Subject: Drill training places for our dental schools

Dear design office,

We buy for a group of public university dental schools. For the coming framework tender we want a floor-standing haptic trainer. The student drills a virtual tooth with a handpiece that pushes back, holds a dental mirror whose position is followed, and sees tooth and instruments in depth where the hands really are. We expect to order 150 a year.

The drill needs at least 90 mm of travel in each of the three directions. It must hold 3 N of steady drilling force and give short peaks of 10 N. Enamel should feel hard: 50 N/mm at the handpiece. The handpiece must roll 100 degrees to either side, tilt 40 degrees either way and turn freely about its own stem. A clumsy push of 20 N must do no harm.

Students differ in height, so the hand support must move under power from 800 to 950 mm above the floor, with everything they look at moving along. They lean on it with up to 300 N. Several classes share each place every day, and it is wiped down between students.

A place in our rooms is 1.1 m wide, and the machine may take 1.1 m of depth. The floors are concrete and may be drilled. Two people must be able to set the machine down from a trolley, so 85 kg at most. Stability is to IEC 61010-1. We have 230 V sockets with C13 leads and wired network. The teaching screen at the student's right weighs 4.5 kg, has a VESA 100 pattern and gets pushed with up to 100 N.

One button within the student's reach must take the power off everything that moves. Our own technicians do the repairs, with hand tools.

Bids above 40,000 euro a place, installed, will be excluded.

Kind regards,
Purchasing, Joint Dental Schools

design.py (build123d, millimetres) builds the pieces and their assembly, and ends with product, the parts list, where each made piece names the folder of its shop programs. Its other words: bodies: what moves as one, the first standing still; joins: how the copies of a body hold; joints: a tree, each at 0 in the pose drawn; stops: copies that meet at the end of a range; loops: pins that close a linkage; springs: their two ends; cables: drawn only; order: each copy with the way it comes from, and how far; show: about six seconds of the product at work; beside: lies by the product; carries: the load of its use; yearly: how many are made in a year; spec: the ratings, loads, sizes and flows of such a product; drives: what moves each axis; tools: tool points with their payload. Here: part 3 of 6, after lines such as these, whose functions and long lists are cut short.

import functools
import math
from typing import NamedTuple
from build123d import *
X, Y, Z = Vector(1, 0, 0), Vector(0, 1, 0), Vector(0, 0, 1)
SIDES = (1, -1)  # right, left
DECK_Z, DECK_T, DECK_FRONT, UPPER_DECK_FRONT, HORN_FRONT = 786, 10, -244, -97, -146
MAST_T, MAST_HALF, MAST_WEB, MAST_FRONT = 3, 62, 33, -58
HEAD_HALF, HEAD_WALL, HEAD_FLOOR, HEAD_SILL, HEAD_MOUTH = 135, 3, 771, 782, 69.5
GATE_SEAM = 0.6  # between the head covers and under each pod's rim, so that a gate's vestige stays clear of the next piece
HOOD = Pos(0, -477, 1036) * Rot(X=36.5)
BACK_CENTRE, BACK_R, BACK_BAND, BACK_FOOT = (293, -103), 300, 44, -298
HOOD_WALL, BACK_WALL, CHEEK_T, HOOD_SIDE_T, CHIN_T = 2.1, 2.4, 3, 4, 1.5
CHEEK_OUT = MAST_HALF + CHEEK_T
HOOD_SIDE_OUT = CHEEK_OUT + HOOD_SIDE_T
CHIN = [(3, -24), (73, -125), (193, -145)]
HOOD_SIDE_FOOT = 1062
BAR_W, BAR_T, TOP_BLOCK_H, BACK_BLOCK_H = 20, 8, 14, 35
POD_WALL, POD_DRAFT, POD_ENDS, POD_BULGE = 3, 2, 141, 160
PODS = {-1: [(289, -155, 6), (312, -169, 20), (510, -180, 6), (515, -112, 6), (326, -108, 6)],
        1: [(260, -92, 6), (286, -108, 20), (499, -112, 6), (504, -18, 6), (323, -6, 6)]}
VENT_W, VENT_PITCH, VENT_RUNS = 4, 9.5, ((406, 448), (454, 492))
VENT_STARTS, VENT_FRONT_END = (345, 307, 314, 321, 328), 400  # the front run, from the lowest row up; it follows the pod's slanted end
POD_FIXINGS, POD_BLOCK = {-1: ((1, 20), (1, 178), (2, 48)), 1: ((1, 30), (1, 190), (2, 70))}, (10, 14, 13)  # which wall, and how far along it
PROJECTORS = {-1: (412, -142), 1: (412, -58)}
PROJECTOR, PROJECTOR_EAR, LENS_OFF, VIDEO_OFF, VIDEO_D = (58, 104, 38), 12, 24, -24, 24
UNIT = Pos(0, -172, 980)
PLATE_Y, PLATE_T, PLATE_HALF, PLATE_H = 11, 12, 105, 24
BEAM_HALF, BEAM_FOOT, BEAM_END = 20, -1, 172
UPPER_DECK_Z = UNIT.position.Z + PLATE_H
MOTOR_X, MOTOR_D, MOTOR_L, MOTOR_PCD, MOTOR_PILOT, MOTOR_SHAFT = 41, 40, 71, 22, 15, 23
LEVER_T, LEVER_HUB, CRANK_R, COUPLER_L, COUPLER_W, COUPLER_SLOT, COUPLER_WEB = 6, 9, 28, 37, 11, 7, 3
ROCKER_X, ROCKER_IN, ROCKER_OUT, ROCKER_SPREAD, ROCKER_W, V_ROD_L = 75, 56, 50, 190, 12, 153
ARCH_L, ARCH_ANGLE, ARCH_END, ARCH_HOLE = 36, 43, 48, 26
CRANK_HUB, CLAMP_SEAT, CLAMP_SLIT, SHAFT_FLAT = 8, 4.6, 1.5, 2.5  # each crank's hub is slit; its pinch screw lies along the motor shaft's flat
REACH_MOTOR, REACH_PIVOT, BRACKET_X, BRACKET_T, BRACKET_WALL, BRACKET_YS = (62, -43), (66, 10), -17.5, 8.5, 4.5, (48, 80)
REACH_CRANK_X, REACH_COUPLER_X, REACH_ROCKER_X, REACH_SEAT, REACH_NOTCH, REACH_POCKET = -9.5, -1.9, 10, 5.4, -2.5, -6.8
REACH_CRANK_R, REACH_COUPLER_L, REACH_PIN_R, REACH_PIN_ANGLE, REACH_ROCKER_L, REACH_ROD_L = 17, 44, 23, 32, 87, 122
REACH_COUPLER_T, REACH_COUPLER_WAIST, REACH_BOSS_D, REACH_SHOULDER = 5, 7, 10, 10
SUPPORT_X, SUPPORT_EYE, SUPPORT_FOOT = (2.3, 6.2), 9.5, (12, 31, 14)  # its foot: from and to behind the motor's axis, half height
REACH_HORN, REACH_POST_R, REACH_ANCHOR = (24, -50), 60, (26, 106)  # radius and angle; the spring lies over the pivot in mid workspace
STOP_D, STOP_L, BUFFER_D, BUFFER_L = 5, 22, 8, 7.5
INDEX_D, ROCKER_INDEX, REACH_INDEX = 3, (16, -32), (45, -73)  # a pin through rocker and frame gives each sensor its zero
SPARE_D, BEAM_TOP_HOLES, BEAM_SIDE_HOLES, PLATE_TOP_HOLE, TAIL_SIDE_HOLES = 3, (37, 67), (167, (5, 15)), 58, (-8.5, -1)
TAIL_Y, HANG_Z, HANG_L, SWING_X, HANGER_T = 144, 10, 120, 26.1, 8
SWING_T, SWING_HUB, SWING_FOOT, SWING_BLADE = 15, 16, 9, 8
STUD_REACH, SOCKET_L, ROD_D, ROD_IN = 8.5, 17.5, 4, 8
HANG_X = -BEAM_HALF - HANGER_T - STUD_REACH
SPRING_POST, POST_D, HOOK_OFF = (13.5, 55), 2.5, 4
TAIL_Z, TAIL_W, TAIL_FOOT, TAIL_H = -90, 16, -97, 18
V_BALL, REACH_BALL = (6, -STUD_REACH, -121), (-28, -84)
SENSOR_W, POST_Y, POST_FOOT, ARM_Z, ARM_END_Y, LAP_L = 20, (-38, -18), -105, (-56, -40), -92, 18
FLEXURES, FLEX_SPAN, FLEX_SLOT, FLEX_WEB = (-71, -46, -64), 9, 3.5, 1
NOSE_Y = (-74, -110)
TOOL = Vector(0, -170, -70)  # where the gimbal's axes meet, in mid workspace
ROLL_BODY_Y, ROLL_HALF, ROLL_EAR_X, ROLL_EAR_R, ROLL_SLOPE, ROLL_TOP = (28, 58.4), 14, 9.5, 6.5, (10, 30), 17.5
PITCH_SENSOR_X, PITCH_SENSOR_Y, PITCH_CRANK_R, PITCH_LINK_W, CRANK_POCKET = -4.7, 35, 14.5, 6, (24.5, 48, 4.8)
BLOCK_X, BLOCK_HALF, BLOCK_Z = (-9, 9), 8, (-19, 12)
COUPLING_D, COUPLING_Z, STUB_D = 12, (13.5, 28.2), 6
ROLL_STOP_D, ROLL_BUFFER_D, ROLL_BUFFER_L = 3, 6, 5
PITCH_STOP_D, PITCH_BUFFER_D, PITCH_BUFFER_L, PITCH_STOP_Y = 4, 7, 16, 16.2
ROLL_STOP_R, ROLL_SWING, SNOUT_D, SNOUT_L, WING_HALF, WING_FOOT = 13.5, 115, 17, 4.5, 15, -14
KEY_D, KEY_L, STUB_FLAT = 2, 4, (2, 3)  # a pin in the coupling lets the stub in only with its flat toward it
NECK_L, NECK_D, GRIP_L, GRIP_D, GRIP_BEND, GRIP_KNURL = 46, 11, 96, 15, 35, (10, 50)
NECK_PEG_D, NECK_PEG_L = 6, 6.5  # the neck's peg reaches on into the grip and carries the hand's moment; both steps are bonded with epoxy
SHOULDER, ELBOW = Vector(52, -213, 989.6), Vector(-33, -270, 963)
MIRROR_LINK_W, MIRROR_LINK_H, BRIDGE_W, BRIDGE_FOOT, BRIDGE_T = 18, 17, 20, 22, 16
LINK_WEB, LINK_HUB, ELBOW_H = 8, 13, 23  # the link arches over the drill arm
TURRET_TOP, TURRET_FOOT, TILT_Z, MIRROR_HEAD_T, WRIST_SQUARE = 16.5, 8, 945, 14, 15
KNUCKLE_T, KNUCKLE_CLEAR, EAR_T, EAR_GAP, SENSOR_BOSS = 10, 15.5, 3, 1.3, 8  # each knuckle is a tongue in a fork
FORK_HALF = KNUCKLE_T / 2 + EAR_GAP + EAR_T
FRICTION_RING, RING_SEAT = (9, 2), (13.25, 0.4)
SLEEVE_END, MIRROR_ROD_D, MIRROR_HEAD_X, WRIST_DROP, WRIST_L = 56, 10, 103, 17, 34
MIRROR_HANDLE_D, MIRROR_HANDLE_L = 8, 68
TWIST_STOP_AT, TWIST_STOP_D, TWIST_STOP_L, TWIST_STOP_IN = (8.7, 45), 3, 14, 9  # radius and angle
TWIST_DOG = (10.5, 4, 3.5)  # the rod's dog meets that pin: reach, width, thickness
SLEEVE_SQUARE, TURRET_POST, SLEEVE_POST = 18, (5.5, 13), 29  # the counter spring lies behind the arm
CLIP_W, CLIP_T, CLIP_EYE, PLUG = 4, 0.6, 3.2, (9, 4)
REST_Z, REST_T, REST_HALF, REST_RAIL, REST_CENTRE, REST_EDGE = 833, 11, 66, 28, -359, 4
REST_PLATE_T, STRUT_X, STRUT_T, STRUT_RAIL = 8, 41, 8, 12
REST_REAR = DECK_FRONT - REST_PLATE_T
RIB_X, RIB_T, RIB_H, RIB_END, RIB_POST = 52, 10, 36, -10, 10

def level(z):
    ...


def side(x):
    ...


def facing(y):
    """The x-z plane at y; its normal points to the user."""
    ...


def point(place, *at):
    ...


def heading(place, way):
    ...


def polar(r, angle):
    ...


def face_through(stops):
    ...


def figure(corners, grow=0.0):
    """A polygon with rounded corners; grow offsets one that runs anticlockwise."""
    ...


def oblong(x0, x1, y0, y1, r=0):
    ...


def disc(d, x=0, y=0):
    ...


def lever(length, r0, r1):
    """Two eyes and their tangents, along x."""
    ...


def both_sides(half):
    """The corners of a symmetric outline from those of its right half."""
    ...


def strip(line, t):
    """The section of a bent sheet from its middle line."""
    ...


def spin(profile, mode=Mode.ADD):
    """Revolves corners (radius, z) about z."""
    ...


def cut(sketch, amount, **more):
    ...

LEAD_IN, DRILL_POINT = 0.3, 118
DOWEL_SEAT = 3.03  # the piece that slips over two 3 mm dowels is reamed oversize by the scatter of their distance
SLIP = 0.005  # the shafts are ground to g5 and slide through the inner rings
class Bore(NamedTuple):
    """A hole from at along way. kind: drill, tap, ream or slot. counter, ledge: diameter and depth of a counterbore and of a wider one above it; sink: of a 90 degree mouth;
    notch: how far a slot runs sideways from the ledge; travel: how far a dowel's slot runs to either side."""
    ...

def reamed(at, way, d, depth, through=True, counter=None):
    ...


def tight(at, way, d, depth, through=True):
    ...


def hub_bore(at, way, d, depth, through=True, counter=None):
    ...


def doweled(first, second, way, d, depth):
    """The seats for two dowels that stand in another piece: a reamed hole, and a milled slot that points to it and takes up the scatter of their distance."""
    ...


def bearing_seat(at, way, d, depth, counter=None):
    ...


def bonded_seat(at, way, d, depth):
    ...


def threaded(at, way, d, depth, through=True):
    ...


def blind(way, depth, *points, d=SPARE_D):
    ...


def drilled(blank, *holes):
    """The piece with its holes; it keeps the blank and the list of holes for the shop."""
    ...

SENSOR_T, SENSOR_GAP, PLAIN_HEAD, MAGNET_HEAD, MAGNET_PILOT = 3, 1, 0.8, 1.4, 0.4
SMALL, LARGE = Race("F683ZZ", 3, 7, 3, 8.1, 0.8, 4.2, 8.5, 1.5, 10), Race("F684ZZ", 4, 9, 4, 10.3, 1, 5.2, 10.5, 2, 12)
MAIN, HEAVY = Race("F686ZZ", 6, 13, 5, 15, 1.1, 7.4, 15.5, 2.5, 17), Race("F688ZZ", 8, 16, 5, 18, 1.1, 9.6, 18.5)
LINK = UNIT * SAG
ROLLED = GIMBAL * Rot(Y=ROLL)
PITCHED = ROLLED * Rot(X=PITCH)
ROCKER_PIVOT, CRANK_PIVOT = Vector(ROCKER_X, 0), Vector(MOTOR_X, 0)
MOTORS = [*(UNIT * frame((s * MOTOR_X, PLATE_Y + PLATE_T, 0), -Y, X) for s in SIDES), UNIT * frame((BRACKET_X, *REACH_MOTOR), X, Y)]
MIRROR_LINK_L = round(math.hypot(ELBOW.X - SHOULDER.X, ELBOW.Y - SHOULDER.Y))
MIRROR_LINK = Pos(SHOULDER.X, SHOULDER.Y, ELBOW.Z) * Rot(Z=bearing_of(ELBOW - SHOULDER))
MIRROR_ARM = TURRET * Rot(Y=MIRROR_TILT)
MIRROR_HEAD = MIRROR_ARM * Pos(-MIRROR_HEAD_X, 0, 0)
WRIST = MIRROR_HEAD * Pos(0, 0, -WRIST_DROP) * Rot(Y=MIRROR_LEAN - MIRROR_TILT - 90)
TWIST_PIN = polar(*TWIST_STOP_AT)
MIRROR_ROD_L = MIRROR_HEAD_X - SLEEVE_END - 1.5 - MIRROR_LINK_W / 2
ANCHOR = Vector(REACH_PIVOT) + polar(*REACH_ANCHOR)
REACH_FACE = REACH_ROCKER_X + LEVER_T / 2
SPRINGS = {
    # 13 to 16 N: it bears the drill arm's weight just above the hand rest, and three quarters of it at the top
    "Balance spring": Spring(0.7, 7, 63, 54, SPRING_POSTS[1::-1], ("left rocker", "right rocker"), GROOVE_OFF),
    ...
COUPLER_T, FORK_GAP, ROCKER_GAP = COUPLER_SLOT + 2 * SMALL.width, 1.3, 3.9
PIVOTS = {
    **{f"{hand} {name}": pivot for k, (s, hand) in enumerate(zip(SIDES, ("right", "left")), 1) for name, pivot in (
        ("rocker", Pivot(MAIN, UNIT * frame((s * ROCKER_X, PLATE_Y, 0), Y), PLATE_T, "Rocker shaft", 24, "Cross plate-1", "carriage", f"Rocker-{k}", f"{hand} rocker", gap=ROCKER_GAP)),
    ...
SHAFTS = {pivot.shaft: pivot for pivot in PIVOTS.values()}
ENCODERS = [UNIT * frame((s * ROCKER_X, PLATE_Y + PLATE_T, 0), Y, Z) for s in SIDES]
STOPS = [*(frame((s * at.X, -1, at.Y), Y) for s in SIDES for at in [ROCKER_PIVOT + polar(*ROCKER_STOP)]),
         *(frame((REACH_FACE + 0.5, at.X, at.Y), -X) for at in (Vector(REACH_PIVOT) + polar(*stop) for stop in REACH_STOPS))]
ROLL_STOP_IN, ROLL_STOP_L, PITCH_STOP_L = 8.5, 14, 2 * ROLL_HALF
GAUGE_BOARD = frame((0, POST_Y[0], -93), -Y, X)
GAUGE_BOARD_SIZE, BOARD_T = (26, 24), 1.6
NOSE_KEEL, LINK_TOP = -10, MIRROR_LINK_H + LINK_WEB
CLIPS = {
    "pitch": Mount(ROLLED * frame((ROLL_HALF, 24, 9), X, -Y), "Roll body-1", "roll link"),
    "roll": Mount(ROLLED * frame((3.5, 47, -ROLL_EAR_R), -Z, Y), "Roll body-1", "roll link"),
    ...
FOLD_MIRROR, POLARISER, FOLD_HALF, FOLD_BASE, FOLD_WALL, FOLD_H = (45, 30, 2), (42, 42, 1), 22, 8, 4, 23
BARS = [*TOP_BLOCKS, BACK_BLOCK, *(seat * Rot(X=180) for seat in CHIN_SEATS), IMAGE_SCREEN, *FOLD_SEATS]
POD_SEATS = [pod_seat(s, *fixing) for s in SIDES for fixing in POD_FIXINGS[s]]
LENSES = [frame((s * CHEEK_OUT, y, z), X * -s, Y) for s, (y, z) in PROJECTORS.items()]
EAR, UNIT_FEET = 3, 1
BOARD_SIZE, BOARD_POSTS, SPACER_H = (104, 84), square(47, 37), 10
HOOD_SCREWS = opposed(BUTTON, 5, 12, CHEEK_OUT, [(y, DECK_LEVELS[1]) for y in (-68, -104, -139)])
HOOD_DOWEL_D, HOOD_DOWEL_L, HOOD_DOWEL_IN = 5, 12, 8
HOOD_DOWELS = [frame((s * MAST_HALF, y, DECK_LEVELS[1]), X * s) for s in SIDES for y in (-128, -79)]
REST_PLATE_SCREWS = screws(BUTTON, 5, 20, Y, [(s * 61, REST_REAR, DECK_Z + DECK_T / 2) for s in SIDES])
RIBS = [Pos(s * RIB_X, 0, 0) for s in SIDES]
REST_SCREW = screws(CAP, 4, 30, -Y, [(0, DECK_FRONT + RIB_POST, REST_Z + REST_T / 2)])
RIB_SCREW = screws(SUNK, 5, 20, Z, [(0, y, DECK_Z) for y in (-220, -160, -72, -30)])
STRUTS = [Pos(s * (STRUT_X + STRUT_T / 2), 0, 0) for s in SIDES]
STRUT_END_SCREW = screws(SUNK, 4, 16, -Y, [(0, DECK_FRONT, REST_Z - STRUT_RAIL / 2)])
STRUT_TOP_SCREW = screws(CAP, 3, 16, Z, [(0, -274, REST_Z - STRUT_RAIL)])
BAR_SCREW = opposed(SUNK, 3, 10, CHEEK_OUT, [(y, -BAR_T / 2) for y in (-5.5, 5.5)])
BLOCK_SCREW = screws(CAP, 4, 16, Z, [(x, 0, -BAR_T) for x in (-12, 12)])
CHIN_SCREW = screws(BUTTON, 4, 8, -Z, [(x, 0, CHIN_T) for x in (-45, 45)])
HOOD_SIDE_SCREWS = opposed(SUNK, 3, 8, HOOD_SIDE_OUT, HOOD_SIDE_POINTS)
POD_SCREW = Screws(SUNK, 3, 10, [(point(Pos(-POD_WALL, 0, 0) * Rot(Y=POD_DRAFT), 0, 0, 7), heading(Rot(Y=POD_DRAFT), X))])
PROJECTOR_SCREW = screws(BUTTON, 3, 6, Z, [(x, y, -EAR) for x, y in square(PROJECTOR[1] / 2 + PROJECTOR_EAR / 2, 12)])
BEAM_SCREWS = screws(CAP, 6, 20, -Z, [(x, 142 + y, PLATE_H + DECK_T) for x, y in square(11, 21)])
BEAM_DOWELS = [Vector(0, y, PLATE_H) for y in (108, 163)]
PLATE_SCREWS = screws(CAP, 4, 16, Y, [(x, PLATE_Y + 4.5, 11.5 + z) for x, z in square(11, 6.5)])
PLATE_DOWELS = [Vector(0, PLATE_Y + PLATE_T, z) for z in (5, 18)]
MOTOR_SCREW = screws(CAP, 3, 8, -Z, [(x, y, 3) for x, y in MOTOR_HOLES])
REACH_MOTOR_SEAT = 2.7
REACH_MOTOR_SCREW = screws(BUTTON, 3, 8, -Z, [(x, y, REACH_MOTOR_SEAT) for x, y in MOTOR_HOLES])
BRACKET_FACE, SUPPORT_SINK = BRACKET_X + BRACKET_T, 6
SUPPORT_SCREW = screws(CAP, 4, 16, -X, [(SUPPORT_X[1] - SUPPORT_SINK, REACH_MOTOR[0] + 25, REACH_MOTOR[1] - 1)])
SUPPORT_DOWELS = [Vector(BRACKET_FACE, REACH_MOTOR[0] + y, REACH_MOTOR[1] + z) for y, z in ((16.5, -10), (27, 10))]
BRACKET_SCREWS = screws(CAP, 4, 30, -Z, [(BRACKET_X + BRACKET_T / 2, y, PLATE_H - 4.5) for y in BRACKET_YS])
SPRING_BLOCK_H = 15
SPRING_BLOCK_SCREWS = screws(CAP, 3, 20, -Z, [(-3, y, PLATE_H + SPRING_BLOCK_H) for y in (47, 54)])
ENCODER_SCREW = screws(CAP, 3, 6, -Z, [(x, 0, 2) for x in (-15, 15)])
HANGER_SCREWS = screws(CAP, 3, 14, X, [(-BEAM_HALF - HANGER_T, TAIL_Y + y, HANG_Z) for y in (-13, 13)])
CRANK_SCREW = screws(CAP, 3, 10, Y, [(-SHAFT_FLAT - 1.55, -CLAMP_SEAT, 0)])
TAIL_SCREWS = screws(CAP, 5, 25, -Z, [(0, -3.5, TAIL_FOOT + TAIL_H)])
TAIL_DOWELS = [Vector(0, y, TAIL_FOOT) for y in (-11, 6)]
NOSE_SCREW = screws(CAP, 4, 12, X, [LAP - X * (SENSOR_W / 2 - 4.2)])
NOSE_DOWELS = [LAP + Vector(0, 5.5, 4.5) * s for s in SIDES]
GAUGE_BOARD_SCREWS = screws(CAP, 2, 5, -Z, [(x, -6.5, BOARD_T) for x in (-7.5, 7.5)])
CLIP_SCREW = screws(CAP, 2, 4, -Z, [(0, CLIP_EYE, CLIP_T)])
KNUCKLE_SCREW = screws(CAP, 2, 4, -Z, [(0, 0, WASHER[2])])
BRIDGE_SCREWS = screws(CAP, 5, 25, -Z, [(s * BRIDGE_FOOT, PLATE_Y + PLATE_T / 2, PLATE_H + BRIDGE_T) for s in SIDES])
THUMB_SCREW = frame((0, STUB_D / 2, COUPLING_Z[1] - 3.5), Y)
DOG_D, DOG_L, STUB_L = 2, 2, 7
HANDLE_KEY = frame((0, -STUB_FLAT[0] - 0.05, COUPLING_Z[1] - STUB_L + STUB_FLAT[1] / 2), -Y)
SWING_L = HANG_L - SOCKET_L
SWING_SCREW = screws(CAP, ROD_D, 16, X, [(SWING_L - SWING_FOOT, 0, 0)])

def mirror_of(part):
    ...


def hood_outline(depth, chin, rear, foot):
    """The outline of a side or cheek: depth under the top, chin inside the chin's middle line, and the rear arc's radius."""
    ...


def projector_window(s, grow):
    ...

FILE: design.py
def hood_side(s):
    with BuildPart() as p:
        extrude(side(s * CHEEK_OUT) * hood_outline(6, -CHIN_T / 2, BACK_R - 22, [(-160, HOOD_SIDE_FOOT), (80, HOOD_SIDE_FOOT)]), s * HOOD_SIDE_T)
        cut(side(s * CHEEK_OUT) * projector_window(s, 3), s * HOOD_SIDE_T)
    return drilled(p.part, HOOD_SIDE_SCREWS.some(lambda at: at.X * s > 0).clear(HOOD_SIDE_T))


def make_right_hood_side():
    return hood_side(1)


def make_left_hood_side():
    return hood_side(-1)


def cheek(s):
    def mine(at):
        return at.X * s > 0

    foot = [(-165, HOOD_SIDE_FOOT - 4), (HORN_FRONT - 1, UPPER_DECK_Z + 26), (HORN_FRONT - 1, UPPER_DECK_Z - 3), (-61, UPPER_DECK_Z - 3), (-61, UPPER_DECK_Z + 20), (-40, HOOD_SIDE_FOOT + 2), (78, HOOD_SIDE_FOOT + 2)]
    y, z = PROJECTORS[s]
    with BuildPart() as p:
        extrude(side(s * MAST_HALF) * hood_outline(7, CHIN_T / 2 + 0.1, BACK_R - 24, foot), s * CHEEK_T)
        cut([side(s * MAST_HALF) * f for f in (disc(23.5, y + LENS_OFF, z), disc(VIDEO_D, y + VIDEO_OFF, z), oblong(204, 330, -118, -22, 15), oblong(400, 490, -245, -182, 15))], s * CHEEK_T)
    return drilled(p.part, BAR_SCREW.within(*BARS).some(mine).clear(CHEEK_T), HOOD_SCREWS.within(HOOD.inverse()).some(mine).clear(CHEEK_T),
                   PROJECTOR_SCREW.within(*LENSES).some(mine).tapped(EAR, CHEEK_T), HOOD_SIDE_SCREWS.some(mine).tapped(HOOD_SIDE_T, CHEEK_T),
                   doweled(*(point(HOOD.inverse() * dowel, 0, 0, CHEEK_T) for dowel in HOOD_DOWELS if mine(dowel.position)), X * -s, HOOD_DOWEL_D, CHEEK_T))


def make_right_cheek():
    return cheek(1)


def make_left_cheek():
    return cheek(-1)


def make_cross_bar():
    with BuildPart() as p:
        extrude(oblong(-MAST_HALF, MAST_HALF, -BAR_W / 2, BAR_W / 2), -BAR_T)
    return drilled(p.part, BAR_SCREW.tapped(CHEEK_T), BLOCK_SCREW.clear(BAR_T), CHIN_SCREW.tapped(CHIN_T, BAR_T))


def make_fold_bracket():
    """Its wall sets the mirror at 45 degrees, and its front edge carries the polariser."""
    long, high, thick = FOLD_MIRROR
    with BuildPart() as p:
        extrude(oblong(-FOLD_HALF, FOLD_HALF, -FOLD_HALF, FOLD_HALF, 1), FOLD_BASE)
        extrude(level(FOLD_BASE) * Rot(Z=-45) * oblong(-long / 2, long / 2, thick, thick + FOLD_WALL, 1), high)
    return drilled(p.part, BLOCK_SCREW.tapped(BAR_T, FOLD_BASE))


CHIN_LINE = [CHIN[0], (*CHIN[1], 4), CHIN[2]]


def make_chin():
    with BuildPart() as p:
        extrude(Plane.YZ * strip(CHIN_LINE, CHIN_T), CHEEK_OUT - 0.2, both=True)
    return drilled(p.part, CHIN_SCREW.within(*BARS[3:5]).clear(CHIN_T))


def pod_form(s, inset):
    """A pod's outer or inner face, as if it stood on the right."""
    plan, lean = PODS[s], math.tan(math.radians(POD_DRAFT))
    y0, y1 = plan[0][0], plan[3][0]
    crown = (Vector(POD_ENDS, y0 + 25), Vector(POD_BULGE, (y0 + 25 + y1) / 2), Vector(POD_ENDS, y1))
    arc = Edge.make_three_point_arc(*crown)
    with BuildPart() as p:
        loft([side(x) * figure([(y, z, r + 4) for y, z, r in plan], -inset - lean * (x - HOOD_SIDE_OUT)) for x in (HOOD_SIDE_OUT, POD_BULGE + 2)])
        with Locations(arc.arc_center + Z * PROJECTORS[s][1]):
            Sphere(arc.radius - inset, rotation=(0, 0, 180), mode=Mode.INTERSECT)
        fillet(p.faces().sort_by(Axis.X)[-1].edges(), 4.2 - inset)
    return p.part


def pod(s):
    middle = PROJECTORS[s][1] + 1
    with BuildPart() as p:
        add(pod_form(s, 0))
        add(pod_form(s, POD_WALL), mode=Mode.SUBTRACT)
        split(bisect_by=side(HOOD_SIDE_OUT + GATE_SEAM), keep=Keep.TOP)
        rows = {middle + (k - (len(VENT_STARTS) - 1) / 2) * VENT_PITCH: ((start, VENT_FRONT_END), *VENT_RUNS) for k, start in enumerate(VENT_STARTS)}
        cut([side(POD_ENDS - 10) * Pos(y0, z) * lever(y1 - y0 - VENT_W, VENT_W / 2, VENT_W / 2) for z, runs in rows.items() for y0, y1 in runs], 40)
    return p.part


def pod_holes(s):
    return POD_SCREW.within(*POD_SEATS).some(lambda at: at.X * s > 0).clear(POD_WALL)


def make_right_pod():
    return drilled(pod(1), pod_holes(1))


def make_left_pod():
    return drilled(mirror_of(pod(-1)), pod_holes(-1))


def make_pod_block():
    deep, wide, high = POD_BLOCK
    with BuildPart() as p:
        extrude(Plane.XZ * figure([(0, 0), (deep, 0), (deep, high, 1), (high * math.tan(math.radians(POD_DRAFT)), high, 1)]), wide / 2, both=True)
    return drilled(p.part, POD_SCREW.tapped(POD_WALL, deep - 0.2))


# ---------------------------------------------------------------- haptic unit

def seen_from(place, screw, *places):
    return screw.within(*(place.inverse() * other for other in places))


def cartridge(name, place, length, notch=0):
    """A pivot's bearing seat in the piece that stands at a place, with the sensor's seat and the slot for its leads at the far end."""
    race, span, at = PIVOTS[name].race, PIVOTS[name].span, place.inverse() * PIVOTS[name].place
    seat, = bearing_seat(point(at, 0, 0, length), heading(at, -Z), race.outside, length, counter=(race.well, length - span))
    return [seat._replace(ledge=(race.sensor, length - span - race.ledge), notch=heading(at, X) * notch) if notch else seat]


def clip_holes(host, place):
    return seen_from(place, CLIP_SCREW, *(clip.place for clip in CLIPS.values() if clip.host == host)).tapped(CLIP_T)

def make_beam():
    rear, high, (y, z), under = PLATE_Y + PLATE_T, PLATE_H - BEAM_FOOT, REACH_PIVOT, BEAM_FOOT - 10
    boss, roof = 9.5, z + 11
    with BuildPart() as p:
        extrude(level(BEAM_FOOT) * oblong(-BEAM_HALF, BEAM_HALF, rear, BEAM_END), high)
        cut(side(REACH_SEAT) * oblong(y - 34, y + 38, under, roof, 4.5), BEAM_HALF)
        cut(side(REACH_NOTCH) * figure([(y - 7, under), (y + 38, under), (y + 38, roof, 4.5), (y + boss, roof, 4.5), (y + boss, z - 4.5, 9)]), REACH_SEAT - REACH_NOTCH)
        cut(side(REACH_POCKET) * oblong(y + boss + 0.5, y + REACH_PIN_R + 6.5, under, z + 7, 4.5), REACH_NOTCH - REACH_POCKET)  # the coupler's way
        cut(side(REACH_FACE - 0.5) * oblong(y - 18, y + 14, roof - 1, PLATE_H + 1), BEAM_HALF)  # the reach spring's way
        cut(level(BEAM_FOOT) * Pos(0, 116) * Rot(Z=90) * lever(9, 4.5, 4.5), high)
    stops = [tight((x, at.Y, at.Z), -X, STOP_D, x - at.X + STOP_L + 0.3, False) for x, stop in zip((REACH_SEAT, REACH_NOTCH), STOPS[2:]) for at in [stop.position]]
    return drilled(p.part, *(PLATE_SCREWS.some(lambda at: at.X * s > 0).tapped(PLATE_T - 4.5, to_notch) for s, to_notch in ((1, 11), (-1, None))),
                   BEAM_SCREWS.tapped(DECK_T), BRACKET_SCREWS.clear(high, 4.5), HANGER_SCREWS.tapped(HANGER_T), SPRING_BLOCK_SCREWS.tapped(SPRING_BLOCK_H), *stops,
                   cartridge("reach rocker", UNIT, REACH_SEAT + BEAM_HALF, PLATE_H - z), cartridge("swing", UNIT, 2 * BEAM_HALF),
                   *(tight(at, Y, 3, 6, False) for at in PLATE_DOWELS), *(tight(at, -Z, 4, 8, False) for at in BEAM_DOWELS),
                   blind(-Z, 4, *((0, y, PLATE_H) for y in BEAM_TOP_HOLES)), blind(X, 4, *((-BEAM_HALF, BEAM_SIDE_HOLES[0], z) for z in BEAM_SIDE_HOLES[1])))


def make_spring_block():
    """Holds the reach spring's upper post."""
    with BuildPart() as p:
        extrude(level(PLATE_H) * oblong(-8, REACH_FACE, 42, ANCHOR.X + 5, 1), SPRING_BLOCK_H)
    return drilled(p.part, SPRING_BLOCK_SCREWS.clear(SPRING_BLOCK_H), threaded((REACH_FACE, ANCHOR.X, ANCHOR.Y), -X, 3, 5, False))


def make_cross_plate():
    rear, index = PLATE_Y + PLATE_T, ROCKER_PIVOT + polar(*ROCKER_INDEX)
    with BuildPart() as p:
        extrude(facing(rear) * figure(both_sides([(20, -8, 6), (28, -PLATE_H, 3), (PLATE_HALF - 16, -PLATE_H, 2), (PLATE_HALF, 4, 2), (PLATE_HALF, 18, 2), (PLATE_HALF - 8, PLATE_H, 2)])), PLATE_T)
    return drilled(p.part, PLATE_SCREWS.clear(PLATE_T, 4.5), seen_from(UNIT, MOTOR_SCREW, *MOTORS[:2]).clear(PLATE_T, PLATE_T - 3), BRIDGE_SCREWS.tapped(BRIDGE_T),
                   seen_from(UNIT, ENCODER_SCREW, *ENCODERS).tapped(2), *(tight((stop.position.X, PLATE_Y, stop.position.Z), Y, STOP_D, PLATE_T) for stop in STOPS[:2]),
                   *(reamed((s * index.X, PLATE_Y, index.Y), Y, INDEX_D, PLATE_T) for s in SIDES), *(reamed(at - Y * PLATE_T, Y, DOWEL_SEAT, PLATE_T) for at in PLATE_DOWELS),
                   *(reamed((s * MOTOR_X, PLATE_Y, 0), Y, MOTOR_PILOT, PLATE_T) + bearing_seat((s * ROCKER_X, PLATE_Y, 0), Y, MAIN.outside, PLATE_T) for s in SIDES),
                   blind(-Z, 5, *((s * PLATE_TOP_HOLE, PLATE_Y + PLATE_T / 2, PLATE_H) for s in SIDES)))


def make_motor_bracket():
    (y, z), (near, far, _), wall = REACH_MOTOR, SUPPORT_FOOT, BRACKET_X + BRACKET_WALL
    with BuildPart() as p:
        extrude(side(BRACKET_X) * figure([(y - 19, BEAM_FOOT), (y - 19, z - 16, 15), (y + far, z - 16, 4), (y + far, z + 18, 10), (y + 24, BEAM_FOOT)]), BRACKET_T)
        cut(side(wall) * oblong(y - 30, y + near, z - 26, z + REACH_CRANK_R + 5, 5.5), BRACKET_T)  # the crank's way
    return drilled(p.part, seen_from(UNIT, REACH_MOTOR_SCREW, MOTORS[2]).clear(BRACKET_WALL, BRACKET_WALL - REACH_MOTOR_SEAT), BRACKET_SCREWS.tapped(PLATE_H - 4.5 - BEAM_FOOT),
                   reamed((wall, y, z), -X, MOTOR_PILOT, BRACKET_WALL), SUPPORT_SCREW.tapped(SUPPORT_X[1] - SUPPORT_SINK - BRACKET_FACE, BRACKET_T),
                   *(tight(at, -X, 3, BRACKET_T) for at in SUPPORT_DOWELS))


def make_shaft_support():
    """Stands on the motor bracket on two dowels, and reaches in between coupler and rocker."""
    (y, z), (near, far, half), (inner, outer), index = REACH_MOTOR, SUPPORT_FOOT, SUPPORT_X, Vector(REACH_PIVOT) + polar(*REACH_INDEX)
    r, high = SUPPORT_EYE, outer - BRACKET_FACE
    with BuildPart() as p:
        extrude(side(BRACKET_FACE) * Pos(y, z) * figure([(-r, -r, r - 0.1), (3, -r, 10), (near, -half, 2), (far, -half, 3), (far, half, 3), (near, half, 2), (3, r, 10), (-r, r, r - 0.1)]), high)
        cut(side(BRACKET_FACE) * Pos(y, z) * oblong(-r - 1, near, -half - 1, half + 1), inner - BRACKET_FACE)
    return drilled(p.part, bonded_seat((inner, y, z), X, MAIN.outside, outer - inner), SUPPORT_SCREW.clear(high, SUPPORT_SINK),
                   *(reamed(at, X, DOWEL_SEAT, high) for at in SUPPORT_DOWELS), reamed((BRACKET_FACE, index.X, index.Y), X, INDEX_D, high))


def eye(x, y, d, t=LEVER_T, kind=tight):
    return kind((x, y, t / 2), -Z, d, t)


def crank(r):
    hub, slit = CRANK_HUB, CLAMP_SLIT / 2
    jaw = CLAMP_SEAT - slit
    with BuildPart() as p:
        extrude(lever(r, hub, 4), LEVER_T / 2, both=True)
        cut(figure([(-hub, -CLAMP_SEAT), (-hub, -hub - 1), (0.5, -hub - 1), (0.5, -CLAMP_SEAT, 1.6)]), LEVER_T / 2, both=True)
        cut(Pos(-hub - 1, 0) * lever(hub - 1, slit, slit), LEVER_T / 2, both=True)
    return drilled(p.part, eye(0, 0, 6, kind=reamed), eye(r, 0, SMALL.bore), CRANK_SCREW.clear(jaw), CRANK_SCREW.tapped(jaw + CLAMP_SLIT, hub - slit - 0.5))


def make_crank():
    return crank(CRANK_R)


def make_reach_crank():
    return crank(REACH_CRANK_R)


def make_coupler():
    r = COUPLER_W / 2
    with BuildPart() as p:
        extrude(lever(COUPLER_L, r, r), COUPLER_T / 2, both=True)
        cut(figure([(-r - 1, r + 1), (-r - 1, -r - 1), (8, -r - 1), (8, COUPLER_WEB - r), (COUPLER_L - 8, COUPLER_WEB - r), (COUPLER_L - 8, -r - 1), (COUPLER_L + r + 1, -r - 1), (COUPLER_L + r + 1, r + 1)]), COUPLER_SLOT / 2, both=True)
    return drilled(p.part, *(eye(x, 0, SMALL.outside, COUPLER_T, bonded_seat) for x in (0, COUPLER_L)))


def make_rocker():
    ball, knee, post, index = polar(ROCKER_OUT, ROCKER_SPREAD), polar(ARCH_L, ARCH_ANGLE), polar(*SPRING_POST), polar(ROCKER_INDEX[0], ROCKER_SPREAD)
    with BuildPart() as p:
        with BuildSketch() as outline:
            add(strip([(0, 0), (knee.X, knee.Y, 14), (ARCH_END, knee.Y, 11), (ROCKER_IN, 0)], ROCKER_W))
            add([Rot(Z=ROCKER_SPREAD) * lever(ROCKER_OUT, LEVER_HUB, 5), disc(ROCKER_W, ROCKER_IN, 0)])
            fillet([outline.vertices().sort_by_distance(polar(LEVER_HUB, ARCH_ANGLE + s * 42))[0] for s in SIDES], 4)
        extrude(amount=LEVER_T / 2, both=True)
    return drilled(p.part, eye(0, 0, MAIN.bore, kind=hub_bore), eye(ROCKER_IN, 0, SMALL.bore), eye(ball.X, ball.Y, ROD_D, kind=threaded), eye(post.X, post.Y, 3, kind=threaded),
                   eye(index.X, index.Y, INDEX_D, kind=reamed), [Bore(polar(ARCH_HOLE, ARCH_ANGLE) + Z * (LEVER_T / 2), -Z, INDEX_D, LEVER_T)])


def make_reach_coupler():
    """Its waist clears the motor's shaft."""
    with BuildPart() as p:
        with BuildSketch() as outline:
            add([oblong(0, REACH_COUPLER_L, -REACH_COUPLER_WAIST / 2, REACH_COUPLER_WAIST / 2), *(disc(COUPLER_W, x, 0) for x in (0, REACH_COUPLER_L))])
            fillet([v for v in outline.vertices() if abs(abs(v.Y) - REACH_COUPLER_WAIST / 2) < 0.01], 5)
        extrude(amount=REACH_COUPLER_T / 2, both=True)
    return drilled(p.part, *(eye(x, 0, SMALL.outside, REACH_COUPLER_T, bearing_seat) for x in (0, REACH_COUPLER_L)))


def make_reach_rocker():
    """Its horn meets the front buffer, its shoulder the rear one; a boss reaches over to the coupler."""
    pin, (horn, horn_angle), r = polar(REACH_PIN_R, REACH_PIN_ANGLE), REACH_HORN, REACH_BOSS_D / 2
    foot = REACH_COUPLER_X + REACH_COUPLER_T / 2 + SMALL.lip + FORK_GAP - REACH_ROCKER_X
    with BuildPart() as p:
        with BuildSketch() as outline:
            add([lever(REACH_ROCKER_L, LEVER_HUB, 5), Pos(pin) * Rot(Z=-90) * disc(REACH_BOSS_D), Rot(Z=horn_angle) * lever(horn, LEVER_HUB, 4),
                 figure([(pin.X, 0), (REACH_POST_R, 0), (37, REACH_SHOULDER, 6), (pin.X, REACH_SHOULDER)])])
            fillet([outline.vertices().sort_by_distance(at)[0] for at in ((pin.X - r, LEVER_HUB), (pin.X + r, REACH_SHOULDER), (44, 7), polar(17, horn_angle / 2))], 3.05)
        extrude(amount=LEVER_T / 2, both=True)
        extrude(level(foot) * disc(REACH_BOSS_D - 2, pin.X, pin.Y), -foot)
    return drilled(p.part, eye(0, 0, MAIN.bore, kind=hub_bore), tight((pin.X, pin.Y, foot), Z, SMALL.bore, LEVER_T / 2 - foot), eye(REACH_ROCKER_L, 0, ROD_D, kind=threaded), eye(REACH_POST_R, 0, 3, kind=threaded),
                   eye(REACH_INDEX[0], 0, INDEX_D, kind=reamed))


def make_swing():
    """The ball's socket is screwed under its foot; the driver reaches that screw through the hub."""
    r, w, heel, neck = SWING_T / 2, SWING_FOOT / 2, SWING_L - SWING_FOOT, 18
    with BuildPart() as p:
        extrude(Plane.XZ * figure([(-r, -w), (neck, -w, 1), (neck, w + 2, 3.2), (heel, w + 2, 3.2), (heel, -w, 0.5), (SWING_L, -w, 1), (SWING_L, w + SWING_BLADE, 6),
                                   (neck, w + SWING_BLADE + 7, 10), (r, SWING_HUB - w, 6), (-r, SWING_HUB - w, 1)]), r, both=True)
    return drilled(p.part, [Bore(Vector(-r, 0, 0), X, 4, r + neck)], hub_bore((0, 0, -w), Z, HEAVY.bore, SWING_HUB), SWING_SCREW.clear(SWING_FOOT))


def make_hanger():
    with BuildPart() as p:
        extrude(side(-BEAM_HALF) * oblong(TAIL_Y - 18, TAIL_Y + 18, HANG_Z - 10, HANG_Z + 10, 2), -HANGER_T)
    return drilled(p.part, HANGER_SCREWS.clear(HANGER_T), threaded((-BEAM_HALF - HANGER_T, TAIL_Y, HANG_Z), X, ROD_D, HANGER_T))


def rod_length(between):
    return between - 2 * (SOCKET_L - ROD_IN)


ROD_THREAD = 12


def rod(between):
    long, r = rod_length(between), ROD_D / 2
    with BuildPart() as p:
        spin([(0, 0), (r - 0.5, 0), (r, 0.5), (r, long - 0.5), (r - 0.5, long), (0, long)])
    return p.part


def make_push_rod():
    return rod(V_ROD_L)


def make_reach_rod():
    return rod(REACH_ROD_L)


def make_hanger_rod():
    return rod(HANG_L)


def make_tail_beam():
    w, left, right, front = TAIL_W / 2, HANG_X + STUD_REACH, SWING_X - STUD_REACH, POST_Y[1] + 3.3
    with BuildPart() as p:
        extrude(level(TAIL_FOOT) * figure([(-w, front, 1), (w, front, 1), (w, TAIL_Y - 5, 3.5), (right, TAIL_Y - 5, 1), (right, TAIL_Y + 5, 1),
                                           (left, TAIL_Y + 5, 1), (left, TAIL_Y - 5, 1), (-w, TAIL_Y - 5, 3.5)]), TAIL_H)
        cut(level(TAIL_FOOT + TAIL_H) * oblong(-w - 1, w + 1, 62, TAIL_Y - 30), -4)  # room for the reach rocker's tip
    return drilled(p.part, TAIL_SCREWS.clear(TAIL_H), *(reamed(at + Z * TAIL_H, -Z, DOWEL_SEAT, TAIL_H) for at in TAIL_DOWELS),
                   threaded((left, TAIL_Y, TAIL_Z), X, ROD_D, 8.5, False), threaded((right, TAIL_Y, TAIL_Z), -X, ROD_D, 8.5, False),
                   blind(X, 3, *((-w, y, TAIL_FOOT + TAIL_H / 2) for y in TAIL_SIDE_HOLES)))


def dog_bone(wide):
    """The opening that leaves two leaves along x, each with two thin necks, in a bar so wide."""
    a, b, h, r = FLEX_SPAN / 2 + FLEX_SLOT / 2, FLEX_SPAN / 2 - FLEX_SLOT / 2, wide / 2 - FLEX_WEB, FLEX_SLOT / 2 - 0.05
    upper = [(a, h, r), (b, h, r), (b, r, 1), (-b, r, 1), (-b, h, r), (-a, h, r)]
    return figure(upper + [(-x, -y, k) for x, y, k in upper])


def make_force_sensor():
    (front, rear), (under, top), w, seat = POST_Y, ARM_Z, SENSOR_W / 2, TAIL_FOOT
    lug = V_BALL[2] - 5
    with BuildPart() as p:
        extrude(Plane.YZ * figure([(front, POST_FOOT, 1), (0, POST_FOOT, 3.2), (0, lug, 1), (10, lug, 3), (10, seat, 1), (rear, seat, 3.2), (rear, top - 6, 2), (rear - 6, top, 2),
                                   (ARM_END_Y, top), (ARM_END_Y, under), (front, under, 3.2)]), w, both=True)
        cut(Plane.YZ * Pos((front + rear) / 2, FLEXURES[0]) * Rot(Z=90) * dog_bone(rear - front), w, both=True)
        cut(Plane.YZ * Pos(FLEXURES[1], (under + top) / 2) * dog_bone(top - under), w, both=True)
        cut(level(under - 1) * Pos(0, FLEXURES[2]) * Rot(Z=90) * dog_bone(SENSOR_W), top - under + 2)
        cut(Plane.YZ * oblong(ARM_END_Y - 1, ARM_END_Y + LAP_L, under - 1, top + 1), -w)
    return drilled(p.part, *(threaded((s * V_BALL[0], 10, V_BALL[2]), -Y, ROD_D, 10) for s in SIDES), threaded((w, *REACH_BALL), -X, ROD_D, 8.5, False),
                   TAIL_SCREWS.tapped(TAIL_H, 11.5), *(tight(at, -Z, 3, 5, False) for at in TAIL_DOWELS), NOSE_SCREW.tapped(w - 4.2, w), *(tight(at, X, 3, w) for at in NOSE_DOWELS),
                   GAUGE_BOARD_SCREWS.within(GAUGE_BOARD).tapped(BOARD_T))


def make_nose():
    (rear, front), (under, top), w, keel = NOSE_Y, ARM_Z, SENSOR_W / 2, TOOL.Z + NOSE_KEEL
    shoulder, foot, r = TOOL.Z + polar(ROLL_STOP_R, ROLL_SWING).X - ROLL_BUFFER_D / 2, TOOL.Z + WING_FOOT, SNOUT_D / 2
    with BuildPart() as p:
        extrude(Plane.YZ * figure([(rear - 0.2, top, 1), (ARM_END_Y - 3, top, 6), (front, TOOL.Z + 11, 4), (front, foot), (front + 7, foot), (front + 7, TOOL.Z + 8, 3.2),
                                   (front + 15, TOOL.Z + 8, 3.2), (front + 15, keel, 1), (rear - 0.2, keel, 1)]), w, both=True)
        cut(Plane.YZ * figure([(ARM_END_Y - 0.2, top + 1), (ARM_END_Y - 0.2, under - 3.5, 3.2), (rear + 1, under - 3.5), (rear + 1, top + 1)]), w)
        extrude(Plane.YZ * oblong(front, front + 7, foot, shoulder), WING_HALF, both=True)  # the roll buffer runs round the snout, from wing to wing
        snout = figure([(-WING_HALF, shoulder), (-r, shoulder, 1.55), (-r, TOOL.Z + r, r - 0.05), (r, TOOL.Z + r, r - 0.05), (r, shoulder, 1.55), (WING_HALF, shoulder), (WING_HALF, top), (-WING_HALF, top)])
        cut(facing(front) * snout, -SNOUT_L)
    return drilled(p.part, cartridge("roll", LINK, rear - 0.2 - front, w), NOSE_SCREW.clear(w, 4.2), *(reamed(at - X * w, X, DOWEL_SEAT, w) for at in NOSE_DOWELS), clip_holes("Nose-1", LINK))


def make_roll_body():
    """A fork in one piece: the seats of both pitch bearings are reamed in line."""
    (front, rear), r, (near, far, roof) = ROLL_BODY_Y, ROLL_EAR_R, CRANK_POCKET
    with BuildPart() as p:
        extrude(Plane.YZ * figure([(-r, -r, r - 0.1), (rear, -r, 1), (rear, ROLL_TOP, 1), (ROLL_SLOPE[1], ROLL_TOP, 4), (ROLL_SLOPE[0], r, 8), (-r, r, r - 0.1)]), ROLL_HALF, both=True)
        cut(oblong(-ROLL_EAR_X, ROLL_EAR_X, -r - 1, front), ROLL_TOP, both=True)
        cut(side(-ROLL_HALF) * oblong(near, far, -2 * r, roof, 3.2), PITCH_SENSOR_X + ROLL_HALF)
    return drilled(p.part, hub_bore((0, rear, 0), -Y, MAIN.bore, 10, False), bearing_seat((ROLL_HALF, 0, 0), -X, LARGE.outside, 2 * ROLL_HALF),
                   cartridge("pitch sensor", ROLLED, ROLL_HALF - PITCH_SENSOR_X, r), tight((0, rear, ROLL_STOP_R), -Y, ROLL_STOP_D, ROLL_STOP_IN, False),
                   tight((ROLL_HALF, PITCH_STOP_Y, 0), -X, PITCH_STOP_D, 2 * ROLL_HALF), clip_holes("Roll body-1", ROLLED))


def make_pitch_block():
    (left, right), (foot, top) = BLOCK_X, BLOCK_Z
    with BuildPart() as p:
        extrude(level(foot) * oblong(left, right, -BLOCK_HALF, BLOCK_HALF, 1), top - foot)
    return drilled(p.part, cartridge("yaw", PITCHED, top - foot, right), hub_bore((left, 0, 0), X, LARGE.bore, right - left),
                   threaded((left, 0, -PITCH_CRANK_R), X, 2, -left - LARGE.well / 2))


def make_pitch_crank():
    with BuildPart() as p:
        extrude(side(BLOCK_X[0]) * Rot(Z=-90) * lever(PITCH_CRANK_R, 4, 2.8), 3)
    return drilled(p.part, tight((BLOCK_X[0], 0, 0), X, SMALL.bore, 3), threaded((BLOCK_X[0], 0, -PITCH_CRANK_R), X, 2, 3))


def make_pitch_link():
    x = BLOCK_X[0] - 3.1
    with BuildPart() as p:
        extrude(side(x) * lever(PITCH_SENSOR_Y, PITCH_LINK_W / 2, PITCH_LINK_W / 2), 3)
    return drilled(p.part, *(reamed((x, y, 0), X, 3, 3) for y in (0, PITCH_SENSOR_Y)))


COUPLING_PROFILE = [(0, COUPLING_Z[0]), (COUPLING_D / 2 - 1, COUPLING_Z[0]), (COUPLING_D / 2, COUPLING_Z[0] + 1), (COUPLING_D / 2, COUPLING_Z[1] - 0.5), (COUPLING_D / 2 - 0.5, COUPLING_Z[1]), (0, COUPLING_Z[1])]


def make_handle_coupling():
    foot, top = COUPLING_Z
    with BuildPart() as p:
        spin(COUPLING_PROFILE)
    return drilled(p.part, reamed((0, 0, top), -Z, STUB_D, STUB_L + 0.3, False), hub_bore((0, 0, foot), Z, LARGE.bore, 6.5),
                   threaded((0, COUPLING_D / 2, THUMB_SCREW.position.Z), -Y, 3, (COUPLING_D - STUB_D) / 2 + 0.3),
                   tight((0, -COUPLING_D / 2, HANDLE_KEY.position.Z), Y, KEY_D, (COUPLING_D - STUB_D) / 2))


NECK_PROFILE = [(0, COUPLING_Z[1] - STUB_L), (STUB_D / 2 - 0.52, COUPLING_Z[1] - STUB_L), (STUB_D / 2 - 0.02, COUPLING_Z[1] - STUB_L + 0.5), (STUB_D / 2 - 0.02, COUPLING_Z[1]),
                (4, COUPLING_Z[1]), (NECK_D / 2 - 0.03, NECK_L - 7), (NECK_D / 2 - 0.03, NECK_L - 0.5), (NECK_D / 2 - 0.53, NECK_L),
                (NECK_PEG_D / 2 - 0.03, NECK_L), (NECK_PEG_D / 2 - 0.03, NECK_L + NECK_PEG_L - 0.3), (NECK_PEG_D / 2 - 0.33, NECK_L + NECK_PEG_L), (0, NECK_L + NECK_PEG_L)]


def make_handle_neck():
    (flat, long), foot = STUB_FLAT, COUPLING_Z[1] - STUB_L
    with BuildPart() as p:
        spin(NECK_PROFILE)
        cut(level(foot) * oblong(-STUB_D / 2, STUB_D / 2, -STUB_D / 2, -flat), long)
    return drilled(p.part, [Bore(THUMB_SCREW.position, -Y, DOG_D + 0.1, DOG_L + 0.2, through=False)])


GRIP_PROFILE = [(0, -GRIP_D / 2), (GRIP_D / 2, -GRIP_D / 2, GRIP_D / 2 - 0.5), (GRIP_D / 2, GRIP_L - 0.8), (GRIP_D / 2 - 0.8, GRIP_L), (0, GRIP_L)]


def make_handle_grip():
    way, mouth = heading(Rot(Y=-GRIP_BEND), Z), GRIP_D / 2 + 0.2
    with BuildPart() as p:
        spin(GRIP_PROFILE)
    return drilled(p.part, [Bore(Vector(0, 0, GRIP_L), -Z, NECK_D, 70, through=False), Bore(way * -mouth, way, NECK_D, mouth, through=False),
                            Bore(way * -mouth, way, NECK_PEG_D, mouth + NECK_PEG_L + 0.3, through=False)])


def make_gauge_board():
    w, h = GAUGE_BOARD_SIZE
    with BuildPart() as p:
        extrude(oblong(-w / 2, w / 2, -h / 2, h / 2, 1), BOARD_T)
        cut([disc(2.2, at.X, at.Y) for at, _ in GAUGE_BOARD_SCREWS.seats], BOARD_T)
    return p.part


def make_interface_board():
    w, h = BOARD_SIZE
    with BuildPart() as p:
        extrude(oblong(-w / 2, w / 2, -h / 2, h / 2, 2), BOARD_T)
        cut([disc(3.2, *at) for at in BOARD_POSTS], BOARD_T)
    return p.part


# ---------------------------------------------------------------- mirror arm

def make_mirror_bridge():
    at, rear, w, foot = point(UNIT.inverse(), SHOULDER), PLATE_Y + PLATE_T, BRIDGE_W / 2, BRIDGE_FOOT + 6
    with BuildPart() as p:
        extrude(level(PLATE_H) * figure([(foot, PLATE_Y, 2), (foot, rear, 2), (w + 6, rear + 10, 3), (-w - 6, rear + 10, 3), (-foot, rear, 2), (-foot, PLATE_Y, 2), (-w, PLATE_Y, 6.5),
                                         (-w, at.Y + 2, 12), (at.X - 20, at.Y - w, 20), (at.X + w, at.Y - w, 2), (at.X + w, at.Y + w, 2), (at.X - 20, at.Y + w, 20), (w, at.Y + 18, 8), (w, PLATE_Y, 6.5)]), BRIDGE_T)
        extrude(level(at.Z) * oblong(at.X - w, at.X + w, at.Y - w, at.Y + w, 2), PLATE_H - at.Z)
    return drilled(p.part, BRIDGE_SCREWS.clear(BRIDGE_T), cartridge("mirror shoulder", UNIT, PLATE_H + BRIDGE_T - at.Z, w))


def make_mirror_link():
    w = MIRROR_LINK_W / 2
    with BuildPart() as p:
        extrude(lever(MIRROR_LINK_L, w, w), LINK_TOP)
        cut(level(ELBOW_H) * oblong(MIRROR_LINK_L - w - 1, MIRROR_LINK_L + w, -w, w), LINK_WEB)
        cut(oblong(w, MIRROR_LINK_L - w - LINK_WEB, -w, w), MIRROR_LINK_H)
        cut(oblong(-w, w, -w, w), LINK_TOP - LINK_HUB)
    return drilled(p.part, hub_bore((0, 0, LINK_TOP), -Z, MAIN.bore, LINK_HUB), cartridge("mirror elbow", MIRROR_LINK, ELBOW_H, w), clip_holes("Mirror link-1", MIRROR_LINK))


def make_turret():
    """The tongue of the tilt knuckle, with the friction ring's seat in front and the spring's boss behind."""
    w, (x, z), t = MIRROR_LINK_W / 2, TURRET_POST, KNUCKLE_T / 2
    with BuildPart() as p:
        extrude(Plane.XZ * oblong(-w, w, -TURRET_FOOT, TURRET_TOP, 0.5), t, both=True)
        extrude(facing(FORK_HALF) * oblong(x - 3, w, z - 3, TURRET_TOP, 0.5), FORK_HALF - t)
    return drilled(p.part, hub_bore((0, -t, 0), Y, LARGE.bore, KNUCKLE_T, counter=RING_SEAT), hub_bore((0, 0, TURRET_TOP), -Z, LARGE.bore, 8, False),
                   threaded((x, FORK_HALF, z), -Y, 3, 6, False))


def forked(length, half, place, across, along, *holes):
    """A block along -x with one pivot along it, and two ears for the knuckle across it; the rear ear has a boss for the sensor."""
    gap = KNUCKLE_T / 2 + EAR_GAP
    with BuildPart() as p:
        extrude(Plane.XZ * figure([(-length, -half, 1), (0, -half), (0, half), (-length, half, 1)]), FORK_HALF, both=True)
        extrude(facing(FORK_HALF + SENSOR_BOSS) * disc(2 * half), 2 * FORK_HALF + SENSOR_BOSS)
        cut(oblong(-KNUCKLE_CLEAR, half + 1, -gap, gap), half + 1, both=True)
    return drilled(p.part, cartridge(across, place, 2 * FORK_HALF + SENSOR_BOSS, half), cartridge(along, place, length - KNUCKLE_CLEAR, half), *holes)


def make_mirror_sleeve():
    return forked(SLEEVE_END, SLEEVE_SQUARE / 2, MIRROR_ARM, "mirror tilt", "mirror twist", tight((-SLEEVE_END, TWIST_PIN.X, TWIST_PIN.Y), X, TWIST_STOP_D, TWIST_STOP_IN, False),
                  threaded((-SLEEVE_POST, FORK_HALF, 0), -Y, 3, FORK_HALF - LARGE.outside / 2 + 0.3), clip_holes("Mirror sleeve-1", MIRROR_ARM),
                  blind(Y, 2.5, (-35, -FORK_HALF, -5.5), d=2))


def make_mirror_wrist():
    return forked(WRIST_L, WRIST_SQUARE / 2, WRIST, "mirror wrist", "mirror spin")


SPIGOT_D, SPIGOT_L = 6, 9
MIRROR_ROD_PROFILE = [(0, 0), (MIRROR_ROD_D / 2, 0), (MIRROR_ROD_D / 2, MIRROR_ROD_L), (SPIGOT_D / 2 + 0.012, MIRROR_ROD_L),
                      (SPIGOT_D / 2 + 0.012, MIRROR_ROD_L + SPIGOT_L - 0.5), (SPIGOT_D / 2 - 0.3, MIRROR_ROD_L + SPIGOT_L), (0, MIRROR_ROD_L + SPIGOT_L)]


def make_mirror_rod():
    reach, wide, thick = TWIST_DOG
    with BuildPart() as p:
        spin(MIRROR_ROD_PROFILE)
        with BuildSketch() as dog:
            add([disc(MIRROR_ROD_D), oblong(0, reach, -wide / 2, wide / 2, 1)])
            fillet([dog.vertices().sort_by_distance((MIRROR_ROD_D / 2, s * wide / 2))[0] for s in SIDES], 1.55)
        extrude(amount=thick)
    return drilled(p.part, hub_bore((0, 0, 0), Z, LARGE.bore, 9, False))


def make_mirror_head():
    """Its lower part is the tongue of the wrist; the shoulders clear the ears at both ends of their swing."""
    w, shoulder, foot = MIRROR_LINK_W / 2, WRIST_SQUARE / 2 + 0.8 - WRIST_DROP, -WRIST_DROP - MIRROR_LINK_W
    with BuildPart() as p:
        extrude(Plane.XZ * figure([(-w, w, 1), (-w, -WRIST_DROP - w, w - 0.1), (w, -WRIST_DROP - w, w - 0.1), (w, w, 1)]), MIRROR_HEAD_T / 2, both=True)
        for s in SIDES:
            cut(facing(s * KNUCKLE_T / 2) * figure([(-w - 1, foot), (w + 1, foot), (w + 1, shoulder), (2.5, shoulder, 3), (-w - 1, shoulder + 7.8)]), -s * w)
    return drilled(p.part, hub_bore((0, KNUCKLE_T / 2, -WRIST_DROP), -Y, LARGE.bore, KNUCKLE_T), reamed((w, 0, 0), -X, SPIGOT_D, SPIGOT_L + 1, False), clip_holes("Mirror head-1", MIRROR_HEAD))


MIRROR_HANDLE_PROFILE = [(0, 0), (MIRROR_HANDLE_D / 2 - 0.3, 0), (MIRROR_HANDLE_D / 2, 0.3), (MIRROR_HANDLE_D / 2, MIRROR_HANDLE_L - 9), (1.5, MIRROR_HANDLE_L), (0, MIRROR_HANDLE_L)]


def make_mirror_handle():
    with BuildPart() as p:
        spin(MIRROR_HANDLE_PROFILE)
    return drilled(p.part, tight((0, 0, 0), Z, SMALL.bore, 8.5, False))


# ---------------------------------------------------------------- shafts and springs

def shaft_profile(pivot):
    """From the tip to the head; z is zero under the head."""
    r, rim = (pivot.race.bore - SLIP) / 2, pivot.race.shoulder / 2
    return [(0, -pivot.long), (r - LEAD_IN, -pivot.long), (r, LEAD_IN - pivot.long), (r, 0), (rim, 0), (rim, pivot.head), (0, pivot.head)]

def pilot_of(pivot):
    """Across the recess that centres the magnet."""
    return pivot.race.bore + 0.05


@functools.cache
def make_shaft(name):
    pivot = SHAFTS[name]
    with BuildPart() as p:
        spin(shaft_profile(pivot))
        if pivot.sensed:
            cut(level(pivot.head) * disc(pilot_of(pivot)), -MAGNET_PILOT)
    if pivot.closed_by == "screw":
        return drilled(p.part, threaded((0, 0, -pivot.long), Z, KNUCKLE_SCREW.d, KNUCKLE_SCREW.length + 0.5, False))
    return p.part


def make_spring(name):
    spring = SPRINGS[name]
    return ring(spring.outer - 2 * spring.wire, spring.outer, spring.fitted)


# ---------------------------------------------------------------- hand rest and knob

def make_rest_plate():
    top, w = REST_Z + REST_T, HEAD_MOUTH - 0.7
    with BuildPart() as p:
        extrude(facing(DECK_FRONT) * figure(both_sides([(w, HEAD_SILL + 1, 6), (w, top, 3), (REST_HALF - REST_RAIL, top, 2), (REST_HALF - REST_RAIL, DECK_Z + DECK_T / 2, 7)])), REST_PLATE_T)
    return drilled(p.part, REST_PLATE_SCREWS.clear(REST_PLATE_T), REST_SCREW.within(*RIBS).clear(REST_PLATE_T, below=RIB_POST), STRUT_END_SCREW.within(*STRUTS).clear(REST_PLATE_T))


def make_rib():
    """Stiffens the deck from the lift's ram to the hand rest; leads go through its window."""
    foot, top, post = DECK_Z + DECK_T, REST_Z + REST_T, DECK_FRONT + RIB_POST
    with BuildPart() as p:
        extrude(Plane.YZ * figure([(DECK_FRONT, foot), (RIB_END, foot), (RIB_END, foot + 14, 4), (-64, foot + RIB_H, 20), (post, foot + RIB_H, 3.2), (post, top, 1), (DECK_FRONT, top)]), RIB_T / 2, both=True)
        cut(Plane.YZ * oblong(-126, -84, foot + 7, foot + RIB_H - 10, 6), RIB_T / 2, both=True)
    return drilled(p.part, REST_SCREW.clear(RIB_POST), RIB_SCREW.tapped(DECK_T))


def make_hand_rest():
    inner = REST_HALF - REST_RAIL
    bows = [tuple(Vector(0, REST_CENTRE) + polar(r, a) for a in (180, 270, 360)) for r in (REST_HALF, inner)]
    with BuildPart() as p:
        extrude(level(REST_Z) * face_through([(Vector(-REST_HALF, REST_REAR),), bows[0], (Vector(REST_HALF, REST_REAR),), (Vector(inner, REST_REAR),), bows[1][::-1], (Vector(-inner, REST_REAR),)]), REST_T)
        blank = p.part
        fillet([e for e in p.edges().group_by(Axis.Z)[-1] if e.center().Y < REST_REAR - 1], REST_EDGE)
    part = drilled(p.part, REST_SCREW.within(*RIBS).tapped(RIB_POST + REST_PLATE_T), STRUT_TOP_SCREW.within(*STRUTS).tapped(STRUT_RAIL))
    part.blank = blank
    return part
